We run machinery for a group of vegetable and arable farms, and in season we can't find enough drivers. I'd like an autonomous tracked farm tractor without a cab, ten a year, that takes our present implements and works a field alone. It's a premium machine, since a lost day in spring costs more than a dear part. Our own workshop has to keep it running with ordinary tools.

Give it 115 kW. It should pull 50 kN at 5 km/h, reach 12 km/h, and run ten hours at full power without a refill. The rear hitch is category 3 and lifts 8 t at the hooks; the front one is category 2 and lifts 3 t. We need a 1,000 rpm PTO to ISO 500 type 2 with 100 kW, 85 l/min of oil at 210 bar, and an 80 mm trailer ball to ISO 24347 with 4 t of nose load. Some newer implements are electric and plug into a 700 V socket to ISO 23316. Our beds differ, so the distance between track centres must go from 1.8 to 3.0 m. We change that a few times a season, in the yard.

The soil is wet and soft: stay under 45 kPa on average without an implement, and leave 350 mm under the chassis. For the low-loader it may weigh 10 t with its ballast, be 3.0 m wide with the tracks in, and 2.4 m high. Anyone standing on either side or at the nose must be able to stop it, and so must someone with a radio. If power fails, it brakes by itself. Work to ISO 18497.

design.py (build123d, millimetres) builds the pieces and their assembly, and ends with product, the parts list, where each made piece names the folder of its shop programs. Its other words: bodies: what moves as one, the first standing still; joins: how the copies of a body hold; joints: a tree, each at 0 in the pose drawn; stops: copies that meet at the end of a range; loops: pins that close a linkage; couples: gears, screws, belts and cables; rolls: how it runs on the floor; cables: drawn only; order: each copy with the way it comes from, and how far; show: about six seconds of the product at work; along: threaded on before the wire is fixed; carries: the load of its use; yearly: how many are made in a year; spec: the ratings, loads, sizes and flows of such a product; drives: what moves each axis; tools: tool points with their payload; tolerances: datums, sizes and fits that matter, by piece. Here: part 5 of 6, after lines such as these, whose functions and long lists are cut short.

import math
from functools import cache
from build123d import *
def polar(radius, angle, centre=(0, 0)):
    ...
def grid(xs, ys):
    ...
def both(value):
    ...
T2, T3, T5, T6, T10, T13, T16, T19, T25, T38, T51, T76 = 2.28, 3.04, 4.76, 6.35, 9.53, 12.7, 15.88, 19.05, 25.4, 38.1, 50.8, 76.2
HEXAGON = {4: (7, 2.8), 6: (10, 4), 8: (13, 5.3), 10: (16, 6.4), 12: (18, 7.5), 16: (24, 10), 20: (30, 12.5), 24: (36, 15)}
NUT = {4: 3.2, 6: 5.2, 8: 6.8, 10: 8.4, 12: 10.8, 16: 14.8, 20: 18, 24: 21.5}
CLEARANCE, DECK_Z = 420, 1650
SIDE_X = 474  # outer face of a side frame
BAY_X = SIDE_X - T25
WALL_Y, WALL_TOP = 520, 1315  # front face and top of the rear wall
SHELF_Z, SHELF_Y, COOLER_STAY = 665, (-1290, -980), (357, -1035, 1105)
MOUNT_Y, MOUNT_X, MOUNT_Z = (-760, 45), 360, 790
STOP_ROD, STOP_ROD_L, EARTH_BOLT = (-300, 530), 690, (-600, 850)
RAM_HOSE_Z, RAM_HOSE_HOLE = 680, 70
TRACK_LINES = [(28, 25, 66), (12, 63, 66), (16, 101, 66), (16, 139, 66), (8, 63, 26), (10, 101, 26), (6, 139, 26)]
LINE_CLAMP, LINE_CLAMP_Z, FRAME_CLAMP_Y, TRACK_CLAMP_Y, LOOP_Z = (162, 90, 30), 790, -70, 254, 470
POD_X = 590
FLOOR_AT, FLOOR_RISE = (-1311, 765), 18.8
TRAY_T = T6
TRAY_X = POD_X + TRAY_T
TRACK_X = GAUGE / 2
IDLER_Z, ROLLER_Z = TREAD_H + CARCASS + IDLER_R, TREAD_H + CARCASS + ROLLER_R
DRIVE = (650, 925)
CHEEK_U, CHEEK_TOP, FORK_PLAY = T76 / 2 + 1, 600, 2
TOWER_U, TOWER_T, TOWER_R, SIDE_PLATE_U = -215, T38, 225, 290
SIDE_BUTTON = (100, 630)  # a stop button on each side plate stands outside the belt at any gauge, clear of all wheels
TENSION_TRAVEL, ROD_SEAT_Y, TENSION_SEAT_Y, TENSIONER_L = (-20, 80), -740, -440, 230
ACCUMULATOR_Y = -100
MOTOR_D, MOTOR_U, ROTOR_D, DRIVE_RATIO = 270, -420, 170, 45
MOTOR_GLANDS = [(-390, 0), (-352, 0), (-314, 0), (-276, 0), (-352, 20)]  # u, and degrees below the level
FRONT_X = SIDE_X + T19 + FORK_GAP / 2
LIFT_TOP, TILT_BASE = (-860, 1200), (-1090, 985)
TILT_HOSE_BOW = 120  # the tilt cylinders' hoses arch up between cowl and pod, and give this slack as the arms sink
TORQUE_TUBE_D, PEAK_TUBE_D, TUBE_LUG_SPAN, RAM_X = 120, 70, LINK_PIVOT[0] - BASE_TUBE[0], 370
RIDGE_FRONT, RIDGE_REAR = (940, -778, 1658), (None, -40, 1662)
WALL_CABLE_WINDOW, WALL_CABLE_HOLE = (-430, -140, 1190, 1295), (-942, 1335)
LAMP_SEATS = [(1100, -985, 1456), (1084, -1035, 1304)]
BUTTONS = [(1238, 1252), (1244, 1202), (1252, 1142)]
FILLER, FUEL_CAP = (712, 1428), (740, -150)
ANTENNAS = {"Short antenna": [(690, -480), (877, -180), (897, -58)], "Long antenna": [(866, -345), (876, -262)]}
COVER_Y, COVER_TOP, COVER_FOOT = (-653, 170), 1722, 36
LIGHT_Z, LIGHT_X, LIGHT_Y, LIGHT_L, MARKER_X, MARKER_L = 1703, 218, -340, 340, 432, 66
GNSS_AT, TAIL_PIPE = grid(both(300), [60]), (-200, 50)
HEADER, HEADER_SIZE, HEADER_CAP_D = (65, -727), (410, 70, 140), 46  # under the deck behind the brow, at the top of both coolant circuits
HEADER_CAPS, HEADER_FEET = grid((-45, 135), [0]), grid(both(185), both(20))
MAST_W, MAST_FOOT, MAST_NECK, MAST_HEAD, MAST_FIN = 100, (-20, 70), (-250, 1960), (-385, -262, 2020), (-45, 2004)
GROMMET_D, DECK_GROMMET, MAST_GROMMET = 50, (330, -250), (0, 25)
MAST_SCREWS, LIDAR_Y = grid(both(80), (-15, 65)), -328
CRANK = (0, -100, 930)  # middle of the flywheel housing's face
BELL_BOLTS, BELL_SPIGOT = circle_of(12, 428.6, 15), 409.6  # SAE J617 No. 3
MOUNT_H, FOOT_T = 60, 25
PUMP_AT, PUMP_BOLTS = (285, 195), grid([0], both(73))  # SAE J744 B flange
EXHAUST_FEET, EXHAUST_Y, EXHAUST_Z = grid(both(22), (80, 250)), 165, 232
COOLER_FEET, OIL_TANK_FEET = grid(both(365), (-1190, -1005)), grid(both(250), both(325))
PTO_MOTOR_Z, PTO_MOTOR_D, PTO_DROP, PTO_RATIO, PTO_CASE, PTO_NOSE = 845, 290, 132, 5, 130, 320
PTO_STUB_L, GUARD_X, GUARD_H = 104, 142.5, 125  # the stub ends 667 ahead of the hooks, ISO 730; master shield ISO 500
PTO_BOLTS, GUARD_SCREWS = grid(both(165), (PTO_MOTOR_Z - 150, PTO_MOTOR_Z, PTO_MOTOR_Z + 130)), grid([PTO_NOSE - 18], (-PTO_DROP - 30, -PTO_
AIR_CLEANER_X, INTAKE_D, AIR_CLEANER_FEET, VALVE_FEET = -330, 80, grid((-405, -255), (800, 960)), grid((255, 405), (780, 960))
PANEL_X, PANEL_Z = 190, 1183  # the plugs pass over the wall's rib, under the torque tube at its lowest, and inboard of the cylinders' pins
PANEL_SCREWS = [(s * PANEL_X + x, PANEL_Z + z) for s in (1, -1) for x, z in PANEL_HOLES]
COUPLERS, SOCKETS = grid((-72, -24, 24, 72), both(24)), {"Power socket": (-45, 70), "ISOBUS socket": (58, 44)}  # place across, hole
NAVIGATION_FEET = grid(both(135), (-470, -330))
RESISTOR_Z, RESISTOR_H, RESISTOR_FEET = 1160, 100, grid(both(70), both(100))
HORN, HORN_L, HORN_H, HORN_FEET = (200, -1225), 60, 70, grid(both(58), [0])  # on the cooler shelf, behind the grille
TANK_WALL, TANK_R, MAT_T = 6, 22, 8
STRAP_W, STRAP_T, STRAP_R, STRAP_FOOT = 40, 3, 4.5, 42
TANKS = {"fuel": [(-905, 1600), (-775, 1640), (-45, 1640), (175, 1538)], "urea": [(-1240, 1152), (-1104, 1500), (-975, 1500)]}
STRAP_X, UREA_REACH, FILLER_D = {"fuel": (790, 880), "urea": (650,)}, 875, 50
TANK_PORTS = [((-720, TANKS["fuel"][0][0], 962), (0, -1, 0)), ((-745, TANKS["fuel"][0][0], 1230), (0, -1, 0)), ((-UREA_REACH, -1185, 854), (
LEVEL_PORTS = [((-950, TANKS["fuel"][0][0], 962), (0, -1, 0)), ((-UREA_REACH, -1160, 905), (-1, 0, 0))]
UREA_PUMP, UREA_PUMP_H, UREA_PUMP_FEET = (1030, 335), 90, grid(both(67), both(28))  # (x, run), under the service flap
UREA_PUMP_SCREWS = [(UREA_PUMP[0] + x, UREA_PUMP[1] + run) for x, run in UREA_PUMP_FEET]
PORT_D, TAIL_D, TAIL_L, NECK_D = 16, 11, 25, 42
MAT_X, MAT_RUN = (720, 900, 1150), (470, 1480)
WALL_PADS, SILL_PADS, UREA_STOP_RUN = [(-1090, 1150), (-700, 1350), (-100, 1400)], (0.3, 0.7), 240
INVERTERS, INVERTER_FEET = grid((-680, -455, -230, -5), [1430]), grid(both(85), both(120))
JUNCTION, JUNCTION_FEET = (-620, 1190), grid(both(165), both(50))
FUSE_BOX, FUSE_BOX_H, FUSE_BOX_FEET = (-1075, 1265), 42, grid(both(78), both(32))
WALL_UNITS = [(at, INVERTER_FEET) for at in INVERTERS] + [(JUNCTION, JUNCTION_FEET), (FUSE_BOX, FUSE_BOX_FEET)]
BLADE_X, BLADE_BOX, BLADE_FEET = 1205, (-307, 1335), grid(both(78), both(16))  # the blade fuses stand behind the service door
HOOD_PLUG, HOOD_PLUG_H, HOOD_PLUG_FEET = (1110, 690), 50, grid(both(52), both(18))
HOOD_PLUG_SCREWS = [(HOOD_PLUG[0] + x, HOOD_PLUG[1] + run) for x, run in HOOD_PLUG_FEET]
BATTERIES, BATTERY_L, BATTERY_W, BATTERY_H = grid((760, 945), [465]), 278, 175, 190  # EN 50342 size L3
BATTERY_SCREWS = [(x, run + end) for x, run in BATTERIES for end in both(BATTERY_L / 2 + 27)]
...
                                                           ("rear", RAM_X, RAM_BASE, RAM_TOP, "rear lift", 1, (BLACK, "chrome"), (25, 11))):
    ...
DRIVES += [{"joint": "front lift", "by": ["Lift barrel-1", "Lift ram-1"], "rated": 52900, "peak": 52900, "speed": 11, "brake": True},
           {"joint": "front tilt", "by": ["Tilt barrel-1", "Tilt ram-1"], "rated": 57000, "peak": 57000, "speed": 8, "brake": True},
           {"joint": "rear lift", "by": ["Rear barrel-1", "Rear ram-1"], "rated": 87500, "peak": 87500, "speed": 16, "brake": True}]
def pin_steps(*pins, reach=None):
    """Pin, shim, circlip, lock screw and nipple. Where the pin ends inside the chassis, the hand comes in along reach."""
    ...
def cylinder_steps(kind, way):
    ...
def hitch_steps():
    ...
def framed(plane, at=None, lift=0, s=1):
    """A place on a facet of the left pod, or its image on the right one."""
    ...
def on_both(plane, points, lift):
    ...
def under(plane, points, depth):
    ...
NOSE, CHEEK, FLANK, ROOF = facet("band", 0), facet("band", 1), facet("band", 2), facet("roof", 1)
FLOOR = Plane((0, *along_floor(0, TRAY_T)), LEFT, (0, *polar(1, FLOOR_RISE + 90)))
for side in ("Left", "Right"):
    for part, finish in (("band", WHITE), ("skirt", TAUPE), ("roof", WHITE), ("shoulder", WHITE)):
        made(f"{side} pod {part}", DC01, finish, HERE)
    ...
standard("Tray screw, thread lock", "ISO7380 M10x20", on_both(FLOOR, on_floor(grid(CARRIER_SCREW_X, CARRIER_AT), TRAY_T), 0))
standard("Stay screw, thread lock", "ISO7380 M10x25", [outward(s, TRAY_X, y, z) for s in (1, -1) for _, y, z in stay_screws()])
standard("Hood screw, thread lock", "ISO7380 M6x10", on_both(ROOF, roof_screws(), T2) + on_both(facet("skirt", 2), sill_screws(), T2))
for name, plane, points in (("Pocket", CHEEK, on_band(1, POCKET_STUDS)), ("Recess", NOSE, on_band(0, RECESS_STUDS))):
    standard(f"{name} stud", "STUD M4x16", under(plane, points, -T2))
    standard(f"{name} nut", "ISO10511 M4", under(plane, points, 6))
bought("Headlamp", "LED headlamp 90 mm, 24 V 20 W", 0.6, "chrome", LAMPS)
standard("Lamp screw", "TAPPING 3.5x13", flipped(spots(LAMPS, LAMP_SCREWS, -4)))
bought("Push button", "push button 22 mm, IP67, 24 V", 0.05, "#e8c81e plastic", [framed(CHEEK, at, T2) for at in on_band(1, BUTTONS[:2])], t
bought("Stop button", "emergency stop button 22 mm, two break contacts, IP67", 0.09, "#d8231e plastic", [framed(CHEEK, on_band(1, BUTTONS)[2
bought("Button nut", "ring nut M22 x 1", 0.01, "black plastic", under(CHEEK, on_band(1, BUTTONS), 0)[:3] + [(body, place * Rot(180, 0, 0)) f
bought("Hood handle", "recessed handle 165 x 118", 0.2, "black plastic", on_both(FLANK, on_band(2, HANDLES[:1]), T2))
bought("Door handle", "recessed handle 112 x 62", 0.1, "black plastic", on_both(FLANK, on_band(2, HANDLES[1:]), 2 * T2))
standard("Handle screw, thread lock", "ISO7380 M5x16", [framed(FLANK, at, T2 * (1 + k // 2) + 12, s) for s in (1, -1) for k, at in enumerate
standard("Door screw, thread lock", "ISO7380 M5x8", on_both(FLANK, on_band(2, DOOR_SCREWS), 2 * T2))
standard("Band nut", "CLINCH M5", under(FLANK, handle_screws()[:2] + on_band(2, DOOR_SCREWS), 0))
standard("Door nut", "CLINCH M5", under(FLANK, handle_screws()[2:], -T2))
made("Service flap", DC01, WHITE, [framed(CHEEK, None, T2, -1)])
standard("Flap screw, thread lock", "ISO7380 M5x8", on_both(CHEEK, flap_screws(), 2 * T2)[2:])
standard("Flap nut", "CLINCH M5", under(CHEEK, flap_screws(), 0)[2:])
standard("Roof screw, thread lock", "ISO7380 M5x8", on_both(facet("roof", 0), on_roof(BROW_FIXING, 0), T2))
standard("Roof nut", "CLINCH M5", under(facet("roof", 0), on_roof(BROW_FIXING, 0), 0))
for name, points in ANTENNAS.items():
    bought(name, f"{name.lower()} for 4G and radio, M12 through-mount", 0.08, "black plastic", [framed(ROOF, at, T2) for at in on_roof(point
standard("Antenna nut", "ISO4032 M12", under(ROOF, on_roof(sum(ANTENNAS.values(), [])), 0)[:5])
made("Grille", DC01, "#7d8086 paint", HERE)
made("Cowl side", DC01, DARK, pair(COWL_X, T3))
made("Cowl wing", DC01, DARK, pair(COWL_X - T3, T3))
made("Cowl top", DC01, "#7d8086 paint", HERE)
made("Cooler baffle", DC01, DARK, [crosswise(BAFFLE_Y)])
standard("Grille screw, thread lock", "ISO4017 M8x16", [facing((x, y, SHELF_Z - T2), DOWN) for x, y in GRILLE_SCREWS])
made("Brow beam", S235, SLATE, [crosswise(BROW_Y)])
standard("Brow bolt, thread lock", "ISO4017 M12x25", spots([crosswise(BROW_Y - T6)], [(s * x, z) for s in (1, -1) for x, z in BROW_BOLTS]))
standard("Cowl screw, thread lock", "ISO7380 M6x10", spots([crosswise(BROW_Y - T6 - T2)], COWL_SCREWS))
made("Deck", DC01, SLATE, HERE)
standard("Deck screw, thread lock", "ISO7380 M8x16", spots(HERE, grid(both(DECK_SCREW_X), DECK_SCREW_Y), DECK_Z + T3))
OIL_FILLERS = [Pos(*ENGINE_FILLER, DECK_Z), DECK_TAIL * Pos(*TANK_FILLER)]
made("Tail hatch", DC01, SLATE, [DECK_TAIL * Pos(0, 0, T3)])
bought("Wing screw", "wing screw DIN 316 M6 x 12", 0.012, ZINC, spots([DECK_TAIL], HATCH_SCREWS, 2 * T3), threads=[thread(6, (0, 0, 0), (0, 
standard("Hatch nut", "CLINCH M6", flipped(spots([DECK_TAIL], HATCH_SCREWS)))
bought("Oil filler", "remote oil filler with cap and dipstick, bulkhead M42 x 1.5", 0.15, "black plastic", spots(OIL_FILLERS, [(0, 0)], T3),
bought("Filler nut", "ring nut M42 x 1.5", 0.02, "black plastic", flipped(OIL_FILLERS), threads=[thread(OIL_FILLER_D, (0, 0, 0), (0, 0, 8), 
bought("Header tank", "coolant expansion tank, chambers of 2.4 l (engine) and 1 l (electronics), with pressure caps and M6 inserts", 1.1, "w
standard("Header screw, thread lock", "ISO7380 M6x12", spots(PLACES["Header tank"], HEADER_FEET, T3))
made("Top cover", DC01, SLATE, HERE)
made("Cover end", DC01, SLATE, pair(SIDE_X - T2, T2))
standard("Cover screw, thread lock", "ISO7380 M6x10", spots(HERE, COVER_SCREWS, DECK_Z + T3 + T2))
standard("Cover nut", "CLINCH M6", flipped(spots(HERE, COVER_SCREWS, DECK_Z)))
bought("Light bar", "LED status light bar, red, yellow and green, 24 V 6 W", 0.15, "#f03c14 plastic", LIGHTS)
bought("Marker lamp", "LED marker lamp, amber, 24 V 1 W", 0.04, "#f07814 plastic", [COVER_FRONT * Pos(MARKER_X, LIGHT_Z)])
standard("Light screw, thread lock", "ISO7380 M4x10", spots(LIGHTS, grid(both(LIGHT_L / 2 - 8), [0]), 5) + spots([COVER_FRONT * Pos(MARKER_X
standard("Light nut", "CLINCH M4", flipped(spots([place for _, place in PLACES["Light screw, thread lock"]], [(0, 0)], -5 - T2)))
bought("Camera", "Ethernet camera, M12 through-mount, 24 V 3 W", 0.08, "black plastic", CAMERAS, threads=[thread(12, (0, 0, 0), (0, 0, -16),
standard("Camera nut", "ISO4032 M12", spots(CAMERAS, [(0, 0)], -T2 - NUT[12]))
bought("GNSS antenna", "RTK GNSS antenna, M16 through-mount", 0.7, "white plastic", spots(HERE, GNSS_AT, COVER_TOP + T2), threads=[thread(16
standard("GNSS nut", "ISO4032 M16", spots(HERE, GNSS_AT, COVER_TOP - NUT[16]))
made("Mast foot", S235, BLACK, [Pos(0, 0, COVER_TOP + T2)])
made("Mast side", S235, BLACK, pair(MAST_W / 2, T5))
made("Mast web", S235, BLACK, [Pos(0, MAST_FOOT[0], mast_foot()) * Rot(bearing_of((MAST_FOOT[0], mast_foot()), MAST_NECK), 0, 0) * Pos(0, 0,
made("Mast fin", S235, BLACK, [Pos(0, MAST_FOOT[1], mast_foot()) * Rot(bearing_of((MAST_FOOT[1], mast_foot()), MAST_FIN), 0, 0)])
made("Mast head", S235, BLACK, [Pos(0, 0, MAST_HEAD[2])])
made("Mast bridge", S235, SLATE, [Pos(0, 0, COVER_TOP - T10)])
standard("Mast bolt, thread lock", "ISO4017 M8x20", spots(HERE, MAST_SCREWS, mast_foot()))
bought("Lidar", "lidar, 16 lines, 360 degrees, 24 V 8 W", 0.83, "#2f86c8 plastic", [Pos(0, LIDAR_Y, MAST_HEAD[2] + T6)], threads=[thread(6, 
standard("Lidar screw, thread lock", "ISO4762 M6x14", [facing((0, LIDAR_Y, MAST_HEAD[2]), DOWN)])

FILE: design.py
def hood_steps(k, side, s):
    mine, outward_of = lambda name: share(name, k), lambda plane: (s * plane.z_dir.X, plane.z_dir.Y, plane.z_dir.Z)
    door = group(f"{side.lower()} door", put(UP, f"{side} service door") + axially(mine("Door nut"), travel=10))
    steps = put(UP, f"{side} pod band") + axially(mine("Pocket stud") + mine("Recess stud"), -1, 20) + axially(mine("Band nut") + each("Flap nut") * (s < 0), travel=10)
    steps += put(UP, f"{side} pod roof", f"{side} pod shoulder") + put((s, 0, -1), f"{side} pod skirt") + put(AHEAD, f"{side} lamp bezel", travel=100)
    steps += axially(mine("Roof nut"), travel=10) + axially(mine("Roof screw, thread lock"), travel=15)
    steps += put(-Vector(outward_of(CHEEK)), f"{side} lamp pocket", travel=200) + axially(mine("Pocket nut"), travel=20) + put(-NOSE.z_dir, f"{side} nose recess", travel=100) + axially(mine("Recess nut"), travel=20)
    steps += put(BACK, mine("Headlamp"), mine("Lamp screw"), travel=80)
    steps += put(outward_of(FLANK), f"@{side.lower()} door", *map(mine, ("Door screw, thread lock", "Hood handle", "Door handle", "Handle screw, thread lock")), travel=50)
    if s > 0:
        steps += [step for lot in ("Push button", each("Stop button", "chassis"), each("Button nut", "chassis"), *ANTENNAS, "Antenna nut") for step in axially(lot, travel=60)]
    else:
        steps += [step for lot in ("Service flap", "Flap screw, thread lock") for step in axially(lot, travel=60)]
    return door + group(f"{side.lower()} hood", steps) + put((s, 0, 0.05), f"@{side.lower()} hood", travel=900)


def cover_steps():
    steps = group("nose", put(UP, "Grille", "Cowl top") + put(BACK, "Cooler baffle") + put_sides("Cowl wing", "Cowl side"))
    steps += group("mast", put(UP, "Mast foot", share("Mast side", 0), "Mast web", "Mast fin", share("Mast side", 1), "Mast head", "Lidar") + axially("Lidar screw, thread lock", travel=20))
    fittings = [step for name in ("Light nut", "Light bar", "Marker lamp", "Light screw, thread lock", "Camera", "GNSS antenna") for step in axially(name, travel=40)] + axially("Camera nut", -1, 20)
    steps += group("top cover", put(UP, "Top cover") + put(DOWN, "Mast bridge") + put_sides("Cover end") + fittings + put(UP, "@mast", "Mast bolt, thread lock", travel=30) + put(DOWN, "GNSS nut", each("Grommet")[1:2], travel=30))
    steps += put(AHEAD, "Brow beam", "Brow bolt, thread lock", "@nose", "Cowl screw, thread lock", travel=700) + axially("Grille screw, thread lock", travel=30)
    steps += group("deck", put(UP, "Deck", "Navigation unit", "Navigation screw") + put(DOWN, "Cover nut", "Navigation nut", travel=20) + axially(each("Grommet")[:1], travel=10)
                   + [step for name in ("Hatch nut", "Oil filler", "Filler nut", "Tail hatch", "Wing screw") for step in axially(name, travel=50)] + put(DOWN, "Header tank", travel=40) + put(UP, "Header screw, thread lock", travel=20))
    return steps + put(UP, "@deck", "Deck screw, thread lock", "@top cover", "Cover screw, thread lock")


# Engine bay
ENGINE, REAR_WALL, PTO = Pos(*CRANK), Pos(0, WALL_Y, 0), facing((0, WALL_Y + T19, PTO_MOTOR_Z), BACK, RIGHT)
# Crankshaft, generator rotor, pump shaft and fan turn inside their units, and are drawn fast in them
bought("Engine", "diesel engine, 4 cylinders, 4.1 l, Stage V, 115 kW, 610 N m, with starter and alternator", 400, "#8a8f94 paint", [ENGINE],
       threads=[thread(10, (x, 0, z), (x, -25, z)) for x, z in BELL_BOLTS] + [thread(12, (PUMP_AT[0] + x, 0, PUMP_AT[1] + z), (PUMP_AT[0] + x, -25, PUMP_AT[1] + z)) for x, z in PUMP_BOLTS])
bought("Generator", "liquid-cooled PM generator 700 V 115 kW, SAE 3, with torsional coupling", 165, "aluminium", [ENGINE], threads=[thread(10, (x, y, EXHAUST_Z), (x, y, EXHAUST_Z - 25)) for x, y in EXHAUST_FEET])
standard("Bell bolt, thread lock", "ISO4762 M10x40", [ENGINE * facing((x, 18, z), BACK) for x, z in BELL_BOLTS])
bought("Engine mount", "rubber-metal mount 110 x 60, M16", 1.2, BLACK, spots(HERE, grid(both(MOUNT_X), MOUNT_Y), MOUNT_Z), threads=[thread(16, (0, 0, 0), (0, 0, -22), True), thread(16, (0, 0, MOUNT_H), (0, 0, MOUNT_H - 25))])
standard("Mount bolt, thread lock", "ISO4762 M16x45", spots(HERE, grid(both(MOUNT_X), MOUNT_Y), MOUNT_Z + MOUNT_H + FOOT_T))
PUMP = ENGINE * facing((PUMP_AT[0], 0, PUMP_AT[1]), BACK, LEFT)
bought("Hydraulic pump", "axial piston pump 45 cm3, 85 l/min, 210 bar, SAE B", 23, BLACK, [PUMP])
standard("Pump bolt, thread lock", "ISO4762 M12x35", spots([PUMP], PUMP_BOLTS, 16))
bought("Exhaust unit", "exhaust aftertreatment, particulate filter and SCR", 45, "stainless steel", [ENGINE])
standard("Exhaust bolt, thread lock", "ISO4017 M10x25", spots([ENGINE], EXHAUST_FEET, EXHAUST_Z + 8))
bought("Cooler pack", "cooler pack for coolant, charge air, electronics and oil, with 700 V 6 kW fan and its inverter, and 24 V 200 W coolant pump", 90, BLACK, HERE, threads=[thread(12, (x, *COOLER_STAY[1:]), (x, COOLER_STAY[1] - 20, COOLER_STAY[2])) for x in both(COOLER_STAY[0])])
standard("Cooler stay bolt, thread lock", "ISO4017 M12x30", [facing((x, COOLER_STAY[1] + T13, COOLER_STAY[2]), BACK) for x in both(COOLER_STAY[0])])
standard("Cooler bolt, thread lock", "ISO4762 M12x20", spots(HERE, COOLER_FEET, SHELF_Z + T13 + 8))
bought("Horn", "sealed warning horn 24 V 1.5 A, 110 dB", 0.4, "black plastic", [Pos(*HORN, SHELF_Z + T13)])
standard("Horn screw, thread lock", "ISO4762 M8x20", spots(PLACES["Horn"], HORN_FEET, 10))
bought("Oil tank", "hydraulic tank 60 l with return filter and breather", 38, BLACK, [Pos(0, 0, CLEARANCE + 10 + T13)])
standard("Oil tank bolt, thread lock", "ISO4762 M10x20", spots(HERE, OIL_TANK_FEET, CLEARANCE + 10 + T13 + 8))
bought("Air cleaner", "two-stage air cleaner, 200 mm", 5, "black plastic", [Pos(AIR_CLEANER_X, WALL_Y, 0)], threads=[thread(10, (x - AIR_CLEANER_X, 0, z), (x - AIR_CLEANER_X, -12, z)) for x, z in AIR_CLEANER_FEET])
bought("Valve block", "proportional valve block, 8 sections, with relief valve and a dump valve that opens without current, 210 bar, 24 V, CAN", 30, "steel", [REAR_WALL], threads=[thread(10, (x, 0, z), (x, -12, z)) for x, z in VALVE_FEET])
standard("Wall bolt, thread lock", "ISO4762 M10x30", [facing((x, WALL_Y + T19, z), BACK) for x, z in AIR_CLEANER_FEET + VALVE_FEET])
bought("Wall grommet", "push-in hose grommet 70 mm", 0.02, "black rubber", [facing((x, WALL_Y + T19, RAM_HOSE_Z), BACK) for x in both(RAM_X)], material="rubber NBR")
join("press", "Rear wall", "Wall grommet")
standard("Earth bolt, thread lock", "ISO4017 M10x25", [facing((BAY_X, *EARTH_BOLT), RIGHT)])
RESISTOR = facing((0, WALL_Y, RESISTOR_Z), AHEAD, LEFT)
bought("Brake resistor", "liquid-cooled brake resistor 700 V 30 kW", 7, "aluminium", [RESISTOR])
standard("Resistor screw, thread lock", "ISO4762 M8x20", spots([RESISTOR], RESISTOR_FEET, 10))
PTO_DRIVE = "PTO drive: liquid-cooled PM motor 700 V 100 kW 191 N m with resolver, reduction gearbox 5:1, output shaft ISO 500 type 2 with 21 splines"
bought("PTO motor", PTO_DRIVE, 62, "aluminium", [PTO])
bought("PTO gearbox", PTO_DRIVE, 72, SLATE, [PTO], threads=[thread(8, (s * GUARD_X, y, z), (s * (GUARD_X - 16), y, z)) for s in (1, -1) for z, y in GUARD_SCREWS])
bought("PTO rotor", PTO_DRIVE, 32, "steel", on("pto rotor", [PTO]))
bought("PTO stub", PTO_DRIVE, 19, "steel", on("pto", [PTO * Pos(0, -PTO_DROP)]))
standard("PTO bolt, thread lock", "ISO4762 M16x40", [facing((x, WALL_Y + T19 + 20, z), BACK) for x, z in PTO_BOLTS])
made("PTO guard", DC01, SLATE, [PTO])
standard("Guard screw, thread lock", "ISO4017 M8x16", [PTO * facing((s * (GUARD_X + T3), y, z), (s, 0, 0)) for s in (1, -1) for z, y in GUARD_SCREWS])
COUPLER_PANEL, SOCKET_PANEL = (facing((x, WALL_Y + T19, PANEL_Z), BACK, RIGHT) for x in both(PANEL_X)[::-1])
made("Coupler panel", S235, ZINC, [COUPLER_PANEL])
made("Socket panel", S235, ZINC, [SOCKET_PANEL])
standard("Panel screw, thread lock", "ISO7380 M8x20", [facing((x, WALL_Y + T19 + T6, z), BACK) for x, z in PANEL_SCREWS])
bought("Hydraulic coupler", "push-pull coupler ISO 7241 A, 1/2 inch, bulkhead", 0.25, ZINC, spots([COUPLER_PANEL], COUPLERS, T6), threads=[thread(20, (0, 0, 0), (0, 0, -32), True)])
standard("Coupler nut", "ISO4032 M20", spots([COUPLER_PANEL], COUPLERS, -NUT[20]))
bought("Power socket", "implement socket ISO 23316, 700 V 150 A", 1.6, "#f08a14 plastic", [SOCKET_PANEL * Pos(SOCKETS["Power socket"][0], 0, T6)])
bought("ISOBUS socket", "implement socket ISO 11783", 0.3, "black plastic", [SOCKET_PANEL * Pos(SOCKETS["ISOBUS socket"][0], 0, T6)])
standard("Socket screw, thread lock", "ISO7380 M6x12", spots([SOCKET_PANEL], [(at + x, 0) for at, d in SOCKETS.values() for x in both(d / 2 + 12)], T6 + 6))
bought("Navigation unit", "navigation computer with two RTK receivers and 4G modem, 24 V 60 W", 2.5, "aluminium", [Pos(0, -400, DECK_Z + T3)])
standard("Navigation screw", "ISO4762 M6x20", spots(HERE, NAVIGATION_FEET, DECK_Z + T3 + 10))
standard("Navigation nut", "ISO7040 M6", flipped(spots(HERE, NAVIGATION_FEET, DECK_Z)))
hinge("pto", "chassis", (0, WALL_Y, PTO_MOTOR_Z - PTO_DROP), BACK)
hinge("pto rotor", "chassis", (0, WALL_Y, PTO_MOTOR_Z), BACK)
COUPLES.append({"follows": "pto rotor", "drive": "pto", "ratio": -PTO_RATIO, "between": ["PTO rotor-1", "PTO stub-1"], "unit": True})
DRIVES.append({"joint": "pto", "by": ["PTO motor-1", "PTO rotor-1"], "rated": 955, "peak": 1500, "speed": 6600})

# Right pod
made("Fuel tank", "HDPE", "black plastic", HERE)
made("Urea tank", "HDPE", "white plastic", HERE)
made("Tank mat", "rubber NBR", "black rubber", spots([FLOOR.location], grid([-x for x in MAT_X], [0])))
SILL = facet("skirt", 2)
made("Tank pad", "rubber NBR", "black rubber", [outward(-1, TRAY_X, *at) for at in WALL_PADS] + [framed(Plane(SILL.origin, along_sill(1, 0) - along_sill(0, 0), SILL.z_dir), along_sill(at, 45), -TRAY_T - MAT_T, -1) for at in SILL_PADS])
made("Tank stop", S235, "#8d8b86 paint", [sideways(-1, UREA_REACH, T6, *along_floor(UREA_STOP_RUN, TRAY_T), FLOOR_RISE)])
made("Fuel strap", S235, ZINC, [Pos(-x, 0, 0) for x in STRAP_X["fuel"]])
made("Urea strap", S235, ZINC, [Pos(-x, 0, 0) for x in STRAP_X["urea"]])
standard("Strap screw", "ISO7380 M6x20", under(FLOOR, on_floor(strap_screws("fuel") + strap_screws("urea")), 0)[6:])
standard("Strap nut", "ISO7040 M6", on_both(FLOOR, on_floor(strap_screws("fuel") + strap_screws("urea"), TRAY_T), STRAP_T)[6:])
for kind, xs in STRAP_X.items():
    bought(f"{kind.title()} liner", f"self-adhesive rubber strip 40 x 8, cut to the {kind} strap", 0.9 if kind == "fuel" else 0.6, "black rubber", [Pos(-x, 0, 0) for x in xs], material="rubber NBR")
    join("glue", f"{kind.title()} strap", f"{kind.title()} liner")
bought("Port bush", "push-in tank bush 11 x 16", 0.003, "black rubber", [facing(*port) for port in TANK_PORTS + LEVEL_PORTS], material="rubber FKM")
bought("Hose tail", "barbed hose tail 8 mm, for a push-in bush", 0.01, "stainless steel", PLACES["Port bush"][:3], material="stainless steel 316")
bought("Level sensor", "hydrostatic level sensor 24 V, for a push-in bush", 0.04, "stainless steel", PLACES["Port bush"][3:], material="stainless steel 316")
bought("Urea pump", "urea supply module: pump 9 bar, filter and heater, 24 V 120 W", 1.3, "black plastic", on_both(FLOOR, on_floor([UREA_PUMP], TRAY_T), 0)[1:])
standard("Urea pump screw, thread lock", "ISO4762 M6x16", on_both(FLOOR, on_floor(UREA_PUMP_SCREWS, TRAY_T), 10)[4:])
bought("Filler bush", "push-in tank bush 42 x 50", 0.015, "black rubber", [facing(*tank_mouth(kind)) for kind in TANKS], material="rubber FKM")
# Each cap unscrews from its neck; the two are drawn as one piece
bought("Fuel cap", "barbed filler neck 42 mm with vented cap", 0.2, "black plastic", [Pos(-FUEL_CAP[0], FUEL_CAP[1], RIDGE_REAR[2] + T2)])
bought("Urea cap", "barbed urea filler neck 42 mm with vented cap", 0.15, "#46598a plastic", [framed(filler_frame(), None, 0, -1)])
join("glue", "Right pod tray", "Tank mat", "Tank pad")
join("weld", "Right pod tray", "Tank stop")
join("press", "Port bush", ["Fuel tank-1", "Fuel tank-1", "Urea tank-1", "Fuel tank-1", "Urea tank-1"], each("Hose tail") + each("Level sensor"))
join("press", "Filler bush", ["Fuel tank-1", "Urea tank-1"], ["Fuel cap-1", "Urea cap-1"])

# Left pod
def on_wall(points, lift=0):
    return [outward(1, TRAY_X + lift, y, z) for y, z in points]


def floored(points, lift=0):
    return spots([FLOOR.location], points, lift)


bought("Inverter", "liquid-cooled inverter 700 V 250 A, CAN, safe torque off", 11, "aluminium", on_wall(INVERTERS))
bought("Junction box", "700 V junction box: fuses, contactors, precharge, insulation monitor, brake chopper", 9, "#f08a14 paint", on_wall([JUNCTION]))
bought("Fuse box", "24 V distribution box: battery master relay, 300 A main fuse, return bar", 1.1, "black plastic", on_wall([FUSE_BOX]))
made("Fuse bracket", S235, "#8d8b86 paint", [sideways(1, BLADE_X, T6)])
bought("Blade fuse box", "sealed holder for 12 blade fuses, 24 V 80 A, with jump-start posts", 0.4, "black plastic", [outward(1, BLADE_X + T6, *BLADE_BOX)])
bought("Hood plug", "keyed 24-pole harness plug in its socket, IP67", 0.2, "black plastic", floored([HOOD_PLUG]))
standard("Box screw, thread lock", "ISO4762 M6x16", spots([outward(1, BLADE_X + T6, *BLADE_BOX)], BLADE_FEET, 10) + floored(HOOD_PLUG_SCREWS, 10))
standard("Inverter screw, thread lock", "ISO4762 M6x16", on_wall([(y + dy, z + dz) for (y, z), feet in WALL_UNITS for dy, dz in feet], 10))
bought("Battery", "AGM starter battery 12 V 70 Ah", 21, "black plastic", floored(BATTERIES, MAT_T))
made("Battery mat", "rubber NBR", "black rubber", floored(BATTERIES))
made("Battery strap", DC01, ZINC, floored(BATTERIES))
made("Cabinet hood", DC01, GREY, floored([CABINET]))
made("Cabinet end", DC01, GREY, [floored([CABINET])[0] * crosswise(y) for y in (T2 - CABINET_L / 2, CABINET_L / 2)])
standard("Floor screw, thread lock", "ISO7380 M6x10", floored(BATTERY_SCREWS + CABINET_SCREWS, T2))
bought("Controller", "sealed vehicle and safety controller, CAN, 24 V 15 W", 1.4, "aluminium", floored(CONTROLLERS))
standard("Controller screw, thread lock", "ISO4762 M6x16", floored(CONTROLLER_SCREWS, 10))
bought("Converter", "sealed DC converter 24 V to 12 V, 60 A, with fused outputs and an enable input", 2.5, "aluminium", floored([CONVERTER]))  # the ISOBUS socket's 12 V, ISO 11783-2
bought("Radio receiver", "safety radio receiver for remote control and radio stop, three antenna inputs, CAN, 24 V 5 W", 0.7, "black plastic", floored([RECEIVER]))
standard("Unit screw, thread lock", "ISO4762 M6x16", floored(UNIT_SCREWS, 10))
made("Stop relay board", "FR4", "green", floored([BOARD_AT], POST_H))
bought("Board post", "hexagon spacer M4 x 12, male and female", 0.004, "brass", floored(BOARD_POSTS), threads=[thread(4, (0, 0, 0), (0, 0, -4), True), thread(4, (0, 0, POST_H), (0, 0, 3))])
standard("Board screw, thread lock", "ISO7380 M4x8", floored(BOARD_POSTS, POST_H + 1.6))
GROMMETS = [Pos(*DECK_GROMMET, DECK_Z + T3), facing((*MAST_GROMMET, COVER_TOP), DOWN), *(outward(s, TRAY_X, *WALL_CABLE_HOLE) for s in (1, -1))]
bought("Grommet", "push-in cable grommet 50 mm", 0.006, "black rubber", GROMMETS + [floored([CABINET])[0] * facing((-CABINET_W / 2 - T2, y, CABINET_PORT_Z), RIGHT) for y in CABINET_PORTS], material="rubber EPDM")
bought("Edge trim", "rubber edge channel for 6 mm plate", 0.04, "black rubber", [sideways(1, POD_X, TRAY_T)], material="rubber EPDM")
join("press", "Edge trim", "Left pod tray")
bought("Blanking plug", "closed push-in grommet 90 mm", 0.03, "black rubber", [outward(s, TRAY_X, *TILT_BASE) for s in (1, -1)], material="rubber EPDM")
join("press", "Blanking plug", ["Left pod tray-1", "Right pod tray-1"])
join("press", "Grommet", ["Deck-1", "Top cover-1", "Left pod tray-1", "Right pod tray-1", *each("Cabinet hood") * len(CABINET_PORTS)])
join("glue", "Left pod tray", "Battery mat")
join("weld", "Left pod tray", "Fuse bracket")
join("weld", "Cabinet hood", "Cabinet end")


def bay_steps():
    steps = group("engine set", put(UP, "Engine") + put(BACK, "Generator") + [{"put": [bolt], "path": [[0, 45, 0], [round(x), 0, round(z)]]} for bolt, (x, z) in zip(each("Bell bolt, thread lock"), BELL_BOLTS)] + put(BACK, "Hydraulic pump", "Pump bolt, thread lock") + put(UP, "Exhaust unit") + put(UP, "Exhaust bolt, thread lock", travel=30))
    steps += group("couplers", put(UP, "Coupler panel") + put(BACK, "Hydraulic coupler") + put(AHEAD, "Coupler nut"))
    steps += put(BACK, "Wall grommet", travel=25) + put(RIGHT, "Earth bolt, thread lock", travel=30) + put(UP, "Oil tank", "Oil tank bolt, thread lock", "Engine mount", "Air cleaner", "Valve block", travel=1300) + put(BACK, "Wall bolt, thread lock", travel=40) + put(AHEAD, "Brake resistor", "Resistor screw, thread lock", travel=120)
    steps += put(BACK, [name + "-1" for name in ("PTO motor", "PTO gearbox", "PTO rotor", "PTO stub")], "PTO bolt, thread lock", travel=500)
    steps += put(BACK, "PTO guard") + axially("Guard screw, thread lock", travel=20) + put(BACK, "@couplers", "Socket panel", "Panel screw, thread lock", "Power socket", "ISOBUS socket", "Socket screw, thread lock", travel=150)
    return steps + put(UP, "@engine set", "Mount bolt, thread lock", travel=1100) + put(AHEAD, "Cooler pack") + put(UP, "Cooler bolt, thread lock", travel=25) + put(BACK, "Cooler stay bolt, thread lock", travel=35) + put(UP, "Horn", "Horn screw, thread lock", travel=100)


def pod_steps():
    above, beneath = FLOOR.z_dir, -FLOOR.z_dir
    ports, fillers = each("Port bush"), each("Filler bush")
    steps = group("fuel tank", put(UP, "Fuel tank") + axially(ports[:2] + ports[3:4] + fillers[:1], travel=15) + axially(each("Hose tail")[:2] + share("Level sensor", 0), travel=20))
    steps += group("urea tank", put(UP, "Urea tank") + axially(ports[2::2] + fillers[1:], travel=15) + axially(each("Hose tail")[2:] + share("Level sensor", 1), travel=20))
    steps += group("tank tray", put(UP, "Right pod tray", "Tank stop")) + group("battery tray", put(UP, "Left pod tray", "Fuse bracket"))
    steps += put(LEFT, "@battery tray", travel=800) + put(RIGHT, "@tank tray", travel=800) + axially("Tray screw, thread lock", travel=20) + axially("Stay screw, thread lock", travel=30)
    steps += axially(each("Grommet")[2:4] + each("Blanking plug"), travel=10) + put(LEFT, "Edge trim", travel=12) + put(above, "Tank mat", travel=30) + put(AHEAD, "Tank pad", "@fuel tank", travel=1600)
    for band, rubber in zip(each("Fuel strap") + each("Urea strap"), each("Fuel liner") + each("Urea liner")):
        steps += group(f"lined {band}", put(UP, [band]) + put(DOWN, [rubber], travel=900))
    steps += put(UP, "@lined Fuel strap-1", "@lined Fuel strap-2", "@urea tank", "@lined Urea strap-1", travel=900) + put(beneath, "Strap screw", travel=20) + put(above, "Strap nut", travel=12) + put(above, "Urea pump", "Urea pump screw, thread lock", travel=100)
    steps += group("cabinet", put(UP, "Cabinet hood") + put(beneath, "Cabinet end", travel=150) + axially(each("Grommet")[4:], travel=10)) + put(LEFT, "Inverter", "Junction box", "Fuse box", "Inverter screw, thread lock")
    steps += put(above, "Battery mat", "Battery", "Battery strap", "Controller", "Controller screw, thread lock", "Board post", "Stop relay board", "Board screw, thread lock", "@cabinet", "Floor screw, thread lock", "Hood plug", "Converter", "Radio receiver", "Unit screw, thread lock", travel=220)
    steps += put(LEFT, "Blade fuse box", travel=60) + axially("Box screw, thread lock", travel=20)
    steps += hood_steps(0, "Left", 1) + hood_steps(1, "Right", -1) + axially("Hood screw, thread lock", travel=15)
    return steps + axially("Fuel cap") + axially("Urea cap")

# Cables and hoses
ORANGE, SHEATH, HOSE, PIPE = "#f07814 plastic", "black plastic", "black rubber", "stainless steel"


def cable(diameter, finish, *corners):
    """Straight runs between corners, rounded to 3.3 diameters. A body's name carries the corners that follow it."""
    body, points, through = "chassis", [], []
    for corner in corners:
        if isinstance(corner, str):
            body = corner
        else:
            points.append((body, Vector(corner)))
    legs = [b - a for (_, a), (_, b) in zip(points, points[1:])]
    reaches = [0, *(3.3 * diameter * math.tan(math.radians(a.get_angle(b)) / 2) for a, b in zip(legs, legs[1:])), 0]
    fits = [1, *(min(1, (leg.length - 1) / (a + b + 1e-6)) for leg, a, b in zip(legs, reaches, reaches[1:])), 1]
    for k, ((body, point), before, after) in enumerate(zip(points, legs[:1] + legs, legs + legs[-1:])):
        reach = reaches[k] * min(fits[k:k + 2])
        for leg, way in ((before, -1), (after, 1))[:1 + (reach > 1)]:
            through.append([body, [round(v, 1) for v in point + leg.normalized() * (way * reach)], [round(v, 3) for v in leg.normalized()]])
    CABLES.append({"d": diameter, "finish": finish, "through": through})


def over_floor(x, run, rise):
    return (x, *along_floor(run, TRAY_T + rise))


def gland(k, along, up):
    """The mouth of a gland on an inverter."""
    return TRAY_X + 140, INVERTERS[k][0] + along, INVERTERS[k][1] + up


def plugged(mouth, reach):
    """From a mouth on the pod's wall units straight outboard."""
    return mouth, (mouth[0] + reach, *mouth[1:])


def junction(y, z):
    return TRAY_X + 130, y, z


def from_fuses(along, up, reach=60):
    return plugged((TRAY_X + FUSE_BOX_H, FUSE_BOX[0] + along, FUSE_BOX[1] + up), reach)


def on_resistor(x, up, reach=70):
    """Into the brake resistor's face."""
    return [(x, WALL_Y - RESISTOR_H - gap, RESISTOR_Z + up) for gap in (reach, 0)]


def from_tank(k, reach):
    at, way = map(Vector, TANK_PORTS[k])
    return at + way * TAIL_L, at + way * (TAIL_L + reach)


def from_cabinet(run, shift, x):
    """From a controller out through the hole at that run."""
    return over_floor(CABINET[0] - 95, run + shift, CABINET_PORT_Z), over_floor(x, run + shift, CABINET_PORT_Z)


def from_board(plug, shift, x):
    """From a plug on the relay board up and out through the cabinet's last hole."""
    at, run = (BOARD_AT[0] + plug[0], BOARD_AT[1] + plug[1]), CABINET[1] + CABINET_PORTS[2] + shift
    return over_floor(*at, POST_H + 13), over_floor(*at, CABINET_PORT_Z), over_floor(915, run, CABINET_PORT_Z), over_floor(x, run, CABINET_PORT_Z)


def through_wall(dy, dz):
    """Between the tanks and out through the right pod's inner wall."""
    y, z = WALL_CABLE_HOLE[0] + dy, WALL_CABLE_HOLE[1] + dz
    return (-760, y, z), (-640, y, z), (-565, y, z), (-565, y, 1420 + dz)

def on_cylinder(name, k, x, y, z):
    body, place = PLACES[f"{name} barrel"][k]
    return tuple((place * Pos(x, y, z)).position)


def slack_loop(side, s, k):
    """Line k through the frame's clamp, down in a loop and up through the track unit's. At the widest gauge 130 or more of slack is left."""
    _, along, across = TRACK_LINES[k]
    frame, track = (s * (SIDE_X + across), FRAME_CLAMP_Y + along), (s * (TRACK_X + TOWER_U - TOWER_T - CLAMP_L + along), TRACK_CLAMP_Y + across)
    return (*frame, LINE_CLAMP_Z + CLAMP_H), (*frame, LOOP_Z), f"{side} gauge", (*track, LOOP_Z), (*track, LINE_CLAMP_Z + CLAMP_H)


def to_track_motor(side, s, k, x, y, z):
    """From a window in the side frame, under the pod's carrier and through the loop to the motor's gland."""
    loop, (u, turn) = slack_loop(side, s, k), MOTOR_GLANDS[k]
    level, rim = min(z, 1000 - 20 * k), lambda reach: (s * (TRACK_X + u), *polar(MOTOR_D / 2 + reach, 180 + turn, DRIVE))
    down = [(s * x, y, level)] * (z > level)
    return (s * x, y, z), *down, (*loop[0][:2], level), *loop, (*loop[-1][:2], rim(60)[2]), rim(3)


def to_side_button(side, s, y, z):
    """From a window in the side frame, through the loop and the tower's window, and over the track frame."""
    loop = slack_loop(side, s, 6)
    return (s * 555, y, z), (s * 555, y, 890), (*loop[0][:2], 890), *loop, (*loop[-1][:2], 845), (s * (TRACK_X - 150), 200, 760), (s * (TRACK_X + 150), *SIDE_BUTTON)


def from_blades(along):
    """Down from the blade fuse box, round its bracket and across the floor."""
    x, (y, z) = BLADE_X + T6 + 25, BLADE_BOX
    return (x, y + along, z - 28), (x, y + along, z - 80 + along / 3), over_floor(x, 860, 125), over_floor(1120, 780, 120 + along / 3)


def hood_plug(k):
    return [over_floor(HOOD_PLUG[0] - 25 + 10 * k, HOOD_PLUG[1], HOOD_PLUG_H + rise) for rise in (70, 0)]


def on_converter(dx, reach=70):
    return [over_floor(CONVERTER[0] + dx, CONVERTER[1], CONVERTER_H + rise) for rise in (0, reach)]


def on_receiver(dx, reach=50):
    return [over_floor(RECEIVER[0] + dx, RECEIVER[1], RECEIVER_H + rise) for rise in (0, reach)]


def urea_pump(dx, reach=50):
    return [over_floor(dx - UREA_PUMP[0], UREA_PUMP[1], UREA_PUMP_H + rise) for rise in (0, reach)]


LOW, HIGH = 1222, 1268  # the two rows of cables in the pod wall's window
POWER_X, ISOBUS_X = (-PANEL_X - at for at, _ in SOCKETS.values())
# 700 V
cable(28, ORANGE, *plugged(gland(0, 0, 60), 100), (835, -395, LOW), (400, -395, LOW), (400, -260, 985), (400, 130, 985), (250, 130, 985))
cable(28, ORANGE, *plugged(gland(1, 0, 60), 100), (835, -355, LOW), *to_track_motor("left", 1, 0, 495, -355, LOW))
cable(28, ORANGE, *plugged(gland(2, 0, 60), 100), (835, -315, LOW), (300, -315, LOW), (300, -250, 1480), *to_track_motor("right", -1, 0, 500, -250, 1480))
cable(28, ORANGE, *plugged(gland(3, 0, 60), 100), (835, -275, LOW), (410, -275, LOW), (410, 260, LOW), (0, 260, 1150), (0, 260, PTO_MOTOR_Z + PTO_MOTOR_D / 2))
cable(28, ORANGE, *plugged(junction(-500, 1235), 95), (820, -235, LOW), (425, -235, LOW), (425, -135, 1155), (420, 120, 1130), (405, 335, PANEL_Z), (POWER_X, 410, PANEL_Z), (POWER_X, 495, PANEL_Z))  # low along the frame, away from the exhaust unit
for k in range(4):
    cable(24, ORANGE, *plugged(junction(-740 + 55 * k, 1180), 135 + 15 * k), *plugged(gland(k, 0, -60), 125 + 15 * k)[::-1])
cable(18, ORANGE, *plugged(junction(-560, 1235), 80), (805, -172, LOW), (432, -172, LOW), (432, 240, LOW - 30), (200, 300, 1120), *on_resistor(30, -50, 90))
cable(12, ORANGE, *plugged(junction(-620, 1235), 65), (790, -410, LOW - 18), (385, -410, LOW - 18), (385, -915, 1130), (40, -915, 1120), (40, -955, 1120))  # fan

# 24 V supply
MINUS, PLUS = ([over_floor(x - 55, run + end, MAT_T + BATTERY_H + 18) for x, run in BATTERIES] for end in both(100))
cable(12, "red plastic", PLUS[0], Vector(PLUS[0]) + FLOOR.z_dir * 55, Vector(MINUS[1]) + FLOOR.z_dir * 55, MINUS[1])  # the link that puts the batteries in series
cable(12, "red plastic", PLUS[1], Vector(PLUS[1]) + FLOOR.z_dir * 75, *from_fuses(-45, -30, 160)[::-1])
cable(12, SHEATH, MINUS[0], Vector(MINUS[0]) + FLOOR.z_dir * 50, (760, -1110, 1180), *from_fuses(0, -30, 100)[::-1])
cable(12, "red plastic", *from_fuses(45, -30), (770, -790, 1285), (770, -410, HIGH), (290, -410, HIGH), (290, -410, 1150), (280, -245, 770), (-330, -245, 770), (-330, -340, 905), (-252, -340, 905))  # to the starter under the crankcase, away from the turbine
cable(12, SHEATH, *from_fuses(45, -10), (755, -790, 1290), (755, -400, HIGH + 14), (310, -400, HIGH + 14), (310, -560, 1130), (150, -560, 1130))
cable(12, SHEATH, (150, -640, 850), (BAY_X - 60, *EARTH_BOLT), (BAY_X - HEXAGON[10][1], *EARTH_BOLT))  # engine to frame
cable(10, "red plastic", *from_fuses(45, 10), (790, -780, 1300), (790, -392, 1290), (700, -392, HIGH), (330, -392, HIGH), (330, -750, 1150), (280, -750, 1150))
cable(14, SHEATH, *from_fuses(10, 30, 90), over_floor(900, 600, 290), *from_blades(-50)[::-1])
cable(10, SHEATH, *from_blades(-20), over_floor(830, 770, 100), *from_board(PLUGS["supply"], -14, 830)[::-1])
for k, (_, run) in enumerate(CONTROLLERS):
    cable(10, SHEATH, *from_blades(10 + 30 * k), over_floor(800 - 15 * k, 760, 90), *from_cabinet(run, 11 * k - 5, 800 - 15 * k)[::-1])
cable(12, SHEATH, (BLADE_X + T6 + 25, BLADE_BOX[0] + 65, BLADE_BOX[1]), (BLADE_X + T6 + 25, -150, BLADE_BOX[1]), *on_converter(70)[::-1])

# 12 V for the implement
cable(16, SHEATH, *on_converter(-70, 80), (840, -245, 1335), (740, -255, HIGH - 22), (570, -255, HIGH - 22), (570, 0, 1470), (310, 440, 1390), (ISOBUS_X, 385, PANEL_Z - 13), (ISOBUS_X, 495, PANEL_Z - 13))

# Stop circuit: the loop runs through the three buttons in turn; the board's outputs are hard-wired to what they cut
STOP_BACKS = [[place * Pos(0, 0, -depth) for depth in (45, 62)] for _, place in PLACES["Stop button"]]
FRONT_STOP, LEFT_STOP, RIGHT_STOP = ([tuple(place.position) for place in back] for back in STOP_BACKS)
cable(6, SHEATH, *FRONT_STOP, *hood_plug(2))
cable(6, SHEATH, *from_board(PLUGS["loop"], 6, 840), (840, -150, HIGH - 10), *to_side_button("left", 1, -150, HIGH - 10), *LEFT_STOP[::-1])
cable(6, SHEATH, *from_board(PLUGS["loop"], -17, 820), (820, -182, HIGH + 14), (265, -182, HIGH + 14), (265, -165, 1480), *to_side_button("right", -1, -165, 1480), *RIGHT_STOP[::-1])
cable(8, SHEATH, over_floor(HOOD_PLUG[0] - 20, HOOD_PLUG[1] + 25, 35), over_floor(HOOD_PLUG[0] - 20, 775, 35), over_floor(850, 780, 60), *from_board(PLUGS["loop"], 14, 850)[::-1])
cable(7, SHEATH, *from_board(PLUGS["controller"], 0, 900)[:2], over_floor(CABINET[0], 1100, CABINET_PORT_Z), over_floor(CABINET[0] - 55, 1080, CABINET_PORT_Z))
cable(5, SHEATH, *from_board(PLUGS["release"], 0, 900)[:2], over_floor(CABINET[0] + 30, 1060, CABINET_PORT_Z), over_floor(CABINET[0] - 55, 1060, CABINET_PORT_Z))  # brake release and its read-back
cable(6, SHEATH, *from_board(PLUGS["drives"], 4, 800), (800, -480, 1150), junction(-480, 1150))  # contactors and their mirror contacts
cable(6, SHEATH, *from_board(PLUGS["drives"], -3, 770), *plugged(gland(3, 50, -60), 45)[::-1])  # safe torque off, on from inverter to inverter
for k in range(3):
    cable(6, SHEATH, *plugged(gland(k + 1, -50, -60), 55), *plugged(gland(k, 50, -60), 55)[::-1])
cable(8, SHEATH, *from_board(PLUGS["brakes"], -7, 790), (790, -160, HIGH - 22), *to_track_motor("left", 1, 4, 510, -160, HIGH - 22))
cable(8, SHEATH, *from_board(PLUGS["brakes"], 10, 780), (780, -190, HIGH - 22), (280, -190, HIGH - 22), (280, -180, 1480), *to_track_motor("right", -1, 4, 510, -180, 1480))
cable(8, SHEATH, *from_board(PLUGS["valves"], 0, 760), (760, -222, HIGH - 22), (385, -222, HIGH - 22), (385, 270, 1180), (200, 290, 771), (190, 460, 771), (225, 460, 771))  # valve coils and dump valve
cable(6, SHEATH, *from_board(PLUGS["valves"], -10, 750), (750, -300, HIGH - 22), (300, -300, HIGH - 22), (195, -420, HIGH - 22))  # the engine's run input

# Controls: start and reset buttons, CAN and lamps
for k, at in enumerate(on_band(1, BUTTONS[:2])):
    cable(6, SHEATH, Vector(at) + CHEEK.z_dir * (T2 - 45), Vector(at) - CHEEK.z_dir * 90, *hood_plug(k))
cable(10, SHEATH, over_floor(HOOD_PLUG[0], HOOD_PLUG[1] + 25, 22), over_floor(HOOD_PLUG[0], 785, 22), over_floor(850, 790, 40), *from_cabinet(890, -12, 850)[::-1])
cable(8, SHEATH, *from_cabinet(1060, -14, 780), *plugged(gland(0, -50, -60), 45)[::-1])
for k in range(3):
    cable(8, SHEATH, *plugged(gland(k, 50, -60), 35), *plugged(gland(k + 1, -50, -60), 35)[::-1])
cable(8, SHEATH, *plugged(gland(0, 0, 0), 130), (850, -240, HIGH), (425, -240, HIGH), (425, -240, 1020), (425, 150, 1020), (250, 150, 1020))
cable(12, SHEATH, *plugged(gland(1, 0, 0), 130), (850, -372, HIGH), *to_track_motor("left", 1, 1, 530, -372, HIGH))
cable(12, SHEATH, *plugged(gland(2, 0, 0), 130), (850, -352, HIGH), (255, -352, HIGH), (255, -215, 1480), *to_track_motor("right", -1, 1, 535, -215, 1480))
cable(8, SHEATH, *plugged(gland(3, 0, 0), 50), (785, -170, HIGH), (430, -170, HIGH), (430, 300, HIGH), (60, 300, 1090), (60, 300, 977))
cable(10, SHEATH, *from_cabinet(890, 3, 790), (790, -334, HIGH), (300, -334, HIGH), (195, -380, HIGH))
cable(10, SHEATH, *from_cabinet(890, 14, 775), (775, -316, HIGH), (395, -316, HIGH), (395, 290, 1245), (330, 290, 915), (330, 330, 915))
cable(10, SHEATH, (330, 330, 869), (330, 280, 869), (200, 340, 1290), (-200, 360, 1290), (ISOBUS_X, 440, PANEL_Z), (ISOBUS_X, 495, PANEL_Z))
# From the engine's controller to the urea module and the level sensors, and to the exhaust unit's doser and sensors
cable(8, SHEATH, (195, -600, 1280), (250, -600, 1280), (250, -640, 1520), (-500, -640, 1520), (-500, -850, 1440), *through_wall(-12, -5)[::-1], (-890, -950, 1330), (-990, -960, 1100), *urea_pump(30)[::-1])
for k, (at, way) in enumerate(LEVEL_PORTS):
    cable(4, SHEATH, *urea_pump(45 - 45 * k, 35), Vector(at) + Vector(way) * (TAIL_L + 18), Vector(at) + Vector(way) * TAIL_L)
cable(8, SHEATH, (195, -330, 1280), (240, -330, 1280), (240, -150, 1400), (240, -50, 1400))
cable(8, SHEATH, (195, -700, 1260), (260, -700, 1260), (260, -925, 1260), (0, -925, 1085), (0, -955, 1085))
cable(14, SHEATH, (0, -310, 1680), (0, -250, 1690), (*DECK_GROMMET, 1700), (*DECK_GROMMET, 1400), (330, -290, HIGH), (730, -290, HIGH), *from_cabinet(1060, 0, 805)[::-1])
for k, (x, y, z) in enumerate(LAMP_SEATS):
    cable(6, SHEATH, (x, y + 57, z), (x, y + 92, z), (x, -820, 1250), *hood_plug(4 + k))
    cable(6, SHEATH, (-x, y + 57, z), (-x, y + 84, z), (-1030, -925, 1455 - 9 * k), (-930, -935, 1455 - 9 * k), *through_wall(8, 5 - 9 * k), (-500, -850, 1450 - 9 * k), (-500, -600, 1500), (500, -600, 1500), (500, -262 + 10 * k, HIGH), (700, -262 + 10 * k, HIGH), *from_cabinet(1060, -8 + 10 * k, 790)[::-1])
cable(5, SHEATH, (HORN[0], HORN[1] + HORN_L / 2, 693), (HORN[0], -1175, 693), (345, -1175, 693), (345, -975, 693), (438, -920, 693), (438, -520, 693), (438, -520, HIGH - 22), (438, -336, HIGH - 22), (745, -336, HIGH - 22), *from_cabinet(890, 9, 745)[::-1])  # horn
cable(6, SHEATH, *from_cabinet(1060, 15, 855), over_floor(855, 1255, 170), *on_converter(0)[::-1])  # the converter's enable
cable(7, SHEATH, *from_cabinet(1060, -5, 862), over_floor(862, 1480, 80), *on_receiver(-45)[::-1])  # the receiver's supply, CAN and stop contacts
ANTENNA_FEET = {name: [(Vector(at) + ROOF.z_dir * (T2 - 14), Vector(at) - ROOF.z_dir * 50) for at in on_roof(points)] for name, points in ANTENNAS.items()}
for k, foot in enumerate(ANTENNA_FEET["Short antenna"]):
    cable(4, SHEATH, *foot, (935 + 20 * k, -20, 1570), *on_receiver(20 * k)[::-1])
for k, foot in enumerate(ANTENNA_FEET["Long antenna"]):
    y, hole = -330 + 8 * k, DECK_GROMMET[1] - 14 + 28 * k
    cable(4, SHEATH, *foot, (760, y, 1540), (760, y, HIGH + 16), (560, y, HIGH + 16), (DECK_GROMMET[0], hole, 1450), (DECK_GROMMET[0], hole, 1680), (45 - 15 * k, hole, 1680), (45 - 15 * k, -310, 1680))

# Under the top cover
cable(7, SHEATH, (-30, -310, 1680), (-30, -200, 1680), (*MAST_GROMMET, 1680), (*MAST_GROMMET, 1760), (0, -235, 1985), (0, LIDAR_Y + 38, 1985), (0, LIDAR_Y + 38, MAST_HEAD[2] + T6))
for s, (x, y) in zip((-1, 1), GNSS_AT):
    cable(5, SHEATH, (s * 70, -310, 1675), (s * 70, -280, 1675), (x, y, 1675), (x, y, COVER_TOP + T2 - 20))
    cable(5, SHEATH, (s * 70, -490, 1690), (s * 70, -540, 1690), (s * LIGHT_X, -600, LIGHT_Z), (s * LIGHT_X, COVER_Y[0] - T2, LIGHT_Z))
    cable(5, SHEATH, (s * 120, LIGHT_Y - 40, 1690), (s * 300, LIGHT_Y, LIGHT_Z), (s * SIDE_X, LIGHT_Y, LIGHT_Z))
cable(5, SHEATH, (100, -490, 1690), (100, -520, 1690), (MARKER_X, -600, LIGHT_Z), (MARKER_X, COVER_Y[0] - T2, LIGHT_Z))
cable(5, SHEATH, (0, -490, 1690), (0, -580, LIGHT_Z - 3), (0, COVER_Y[0] - T2 + 16, LIGHT_Z - 3))
cable(5, SHEATH, (-50, -310, 1690), (-50, 80, 1690), (0, 115, LIGHT_Z - 3), (0, COVER_Y[1] + T2 - 16, LIGHT_Z - 3))

# Coolant, air, exhaust, fuel and urea
for side, s in SIDES.items():
    for k in (2, 3):
        z = 865 + 25 * k
        cable(16, HOSE, (s * 357, -1035, z), (s * 357, -950, z), (s * 420, -800, z), (s * 420, -330 + 60 * k, z), *to_track_motor(side, s, k, 520 + 10 * k, -330 + 60 * k, z))
cable(16, HOSE, (357, -1035, 1300), (357, -900, 1300), (357, -205, HIGH), (810, -205, HIGH), (810, 45, 1350), *plugged(gland(3, 50, 60), 60)[::-1])
cable(16, HOSE, (357, -1035, 1330), (357, -900, 1330), (357, -195, LOW), (790, -195, LOW), (795, -680, 1370), *plugged(gland(0, -50, 60), 60)[::-1])
for k in range(3):
    cable(16, HOSE, *plugged(gland(k, 50, 60), 60), *plugged(gland(k + 1, -50, 60), 60)[::-1])
cable(16, HOSE, (-357, -1035, 1010), (-357, 0, 1010), (-175, 0, 1010))
cable(16, HOSE, (-188, 160, 970), (-290, 160, 970), (-215, 245, 900), (-134, 245, 900))
cable(16, HOSE, (-60, 245, 977), (-60, 245, 1110), *on_resistor(-30, -50, 110))
cable(16, HOSE, (-357, -1035, 1040), (-357, 235, 1040), (-120, 260, 1190), *on_resistor(-30, 50, 110))
cable(40, HOSE, (-357, -1035, 1400), (-357, -900, 1400), (-60, -780, 1470), (-60, -600, 1470), (-60, -500, 1410))
cable(40, HOSE, (357, -1035, 1000), (357, -800, 1000), (150, -640, 1000))
ENGINE_FEED, ELECTRONICS_FEED = ([(HEADER[0] + x, HEADER[1] + y, DECK_Z - HEADER_SIZE[2] - drop) for drop in (0, 60)] for x, y in HEADER_CAPS)  # each chamber feeds its pump's suction side
cable(16, HOSE, *ENGINE_FEED, (20, -875, 1440), (20, -875, 1207))
cable(16, HOSE, *ELECTRONICS_FEED, (220, -880, 1400), (357, -940, 1360), (357, -1035, 1360))
cable(50, HOSE, (-357, -1035, 1250), (-357, -850, 1250), (-317, -515, 1315))
cable(50, HOSE, (357, -1035, 1410), (357, -850, 1410), (160, -620, 1410), (160, -480, 1300))
cable(INTAKE_D, PIPE, (AIR_CLEANER_X, 395, 1180), (AIR_CLEANER_X, 395, 1385), (-395, 170, 1595), (-395, -740, 1595), (-235, -740, 1315), (-235, -550, 1315))  # mandrel-bent intake pipe; the hump sleeves at its ends are left out
cable(70, PIPE, (-235, -350, 1315), (-235, -55, 1330))
cable(90, PIPE, tail_pipe(-250), tail_pipe(90))
cable(10, HOSE, *from_tank(0, 35), (-720, -950, 1150), (-720, -945, 1323), *through_wall(-3, -12)[1:], (-525, -860, 1440), (-525, -540, 1500), (260, -540, 1500), (260, -520, 1175), (190, -520, 1165), (190, -520, 1110))
cable(10, HOSE, *from_tank(1, 35), (-745, -965, 1348), (-700, -945, 1348), *through_wall(-3, 13)[1:], (-510, -860, 1460), (-510, -420, 1500), (260, -420, 1500), (260, -400, 1175), (190, -400, 1165), (190, -400, 1110))
cable(10, HOSE, *from_tank(2, 36), (-935, -1150, 1010), *urea_pump(-10)[::-1])
cable(10, HOSE, *urea_pump(-35), (-900, -950, 1100), (-880, -950, 1340), *through_wall(-8, 5), (-520, -860, 1425), (-520, -500, 1400), (-300, -300, 1400), (-300, -45, 1410))

# Hydraulics
cable(40, HOSE, (200, 230, 693), (230, 240, 900), (285, 290, 1125), (285, 110, 1125))
cable(20, HOSE, (217, 100, 1125), (217, 170, 1125), (250, 330, 1160), (365, 420, 1140), (365, 420, 1029))
cable(14, HOSE, (340, -30, 1165), (410, -30, 1165), (330, -70, 950), (250, -110, 800), (250, -110, 628))  # the pump's case drains from its top
cable(25, HOSE, (290, 395, 777), (290, 250, 730), (330, -850, 720), (357, -950, 760), (357, -1035, 760))  # the return runs through the oil cooler
cable(25, HOSE, (-357, -1035, 760), (-357, -950, 760), (-260, -850, 700), (-260, 120, 700), (145, 230, 665))
FILL_ENDS = [[tuple((place * Pos(0, 0, T3 - depth)).position) for depth in (45, 110)] for place in OIL_FILLERS]
cable(24, HOSE, *FILL_ENDS[0], (280, -630, 1220), (225, -580, 830), (125, -580, 730))
cable(24, HOSE, *FILL_ENDS[1], (120, 225, 1120), (190, 215, 800), (190, 215, 693))
for k, (x, z) in enumerate(COUPLERS):
    y, level = 440 - 30 * (k % 2), 940 + 23 * (3 - k // 2)
    cable(18, PIPE, (275, y, level), (180 - 25 * (k // 2), y, level), (PANEL_X - x, y, PANEL_Z + z), (PANEL_X - x, WALL_Y + T19 + T6 - 32, PANEL_Z + z))
for k, (side, s) in enumerate(SIDES.items()):
    cable(10, HOSE, f"{side} gauge", (s * TRACK_X, ACCUMULATOR_Y, CHEEK_TOP - 25), (s * TRACK_X, ACCUMULATOR_Y, IDLER_Z + 50), (s * TRACK_X, TENSION_SEAT_Y - 20, IDLER_Z + 50))
    loop = slack_loop(side, s, 5)
    cable(10, HOSE, (300 + 15 * k, 405, 755), (300 + 15 * k, 405, 655), (s * 400, 370, 655), (s * 410, -130, 655), (s * 410, -130, 870), (s * 500, -130, 870), (*loop[0][:2], 870), *loop,
          (*loop[-1][:2], 860), (s * (TRACK_X - 150), 150, 780), (s * (TRACK_X - 150), ACCUMULATOR_Y, CHEEK_TOP + 10), (s * (TRACK_X - 22), ACCUMULATOR_Y, CHEEK_TOP + 10))
    for port in (-14, 14, 0)[:3 - k]:  # two hoses, and on the left the lead of the stroke encoder
        d, wide, finish = (13, 17, HOSE) if port else (6, 6, SHEATH)  # the rear cylinders take twice the front ones' flow
        x, z = 330 + 30 * s + port, RAM_HOSE_Z + (port - 7) * (s < 0)
        cable(wide, finish, (x, 450, 755), (x, 450, z), *([(-RAM_X, 450, z)] if s < 0 else []), (s * RAM_X + port * (s > 0), 570, z), f"{side} rear barrel",
              *(on_cylinder("Rear", k, *at) for at in ((-s * 120, -55, 95 - s * port), (-s * 120, 100, 55 - s * port), (port, 100, 55 - s * port), (port, 100, 130))))
        for name, lane, way in (("Lift", 0, [(90, 40), (90, 120)]), ("Tilt", 1, [(95, 120), (80, 250)])):
            x, y, z = 300 + 20 * lane + 25 * (s > 0) + port / 2, 405 + 16 * lane + 32 * (port > 0), 1345 + 16 * lane + 32 * (port > 0)
            ends = [on_cylinder(name, k, port * (2 * lane - 1), *at) for at in way]
            cable(d, finish, (x, y, 1029), (x, y - 40, z), (s * (428 - 8 * lane), 260, z), (s * (422 - 16 * lane), -640, z + 40), (s * (FRONT_X + 6) + port, -640, z + 50), (s * FRONT_X + port, -740 - 230 * lane, z + 50 + TILT_HOSE_BOW * lane), f"{side} {name.lower()} barrel", *ends)


def chassis_steps():
    lugs = each("Tube lug", "chassis")
    steps = put(UP, share("Side frame", 1)) + put(LEFT, "Belly plate", "Rear wall", "Cooler shelf", share("Side frame", 0), travel=2800)
    steps += put(UP, "Cooler stay", "Engine bracket", "Pod stay", "Beam block", "Jack pad", travel=1000) + put_sides("Pod carrier") + put_sides_of(each("Line clamp", "chassis"))
    steps += put(BACK, lugs, "Drawbar cheek") + put(LEFT, "Base tube", travel=1000) + put(BACK, "Drawbar", "Wall rib", "Link bracket", "Link rest", travel=600)
    steps += axially("Lug post", travel=150) + [step for k in (0, 1) for step in put_sides_of(each("Pivot lug")[k::2])] + put_sides("Rear lug")
    return steps + put(LEFT, "Gauge beam", "Rear gauge beam", travel=2800) + put(DOWN, "Jack screw", "Jack nut", travel=60) + axially("Beam screw, thread lock", travel=50)


def put_sides_of(copies):
    return put(LEFT, copies[:len(copies) // 2]) + put(RIGHT, copies[len(copies) // 2:])


ORDER += chassis_steps()
ORDER += bay_steps() + cylinder_steps("Lift", DOWN) + pin_steps(*each("Lug pin")[1::3]) + cover_steps() + hitch_steps() + pod_steps()
for k, (side, s) in enumerate(SIDES.items()):
    ORDER += track_steps(k, side, s)
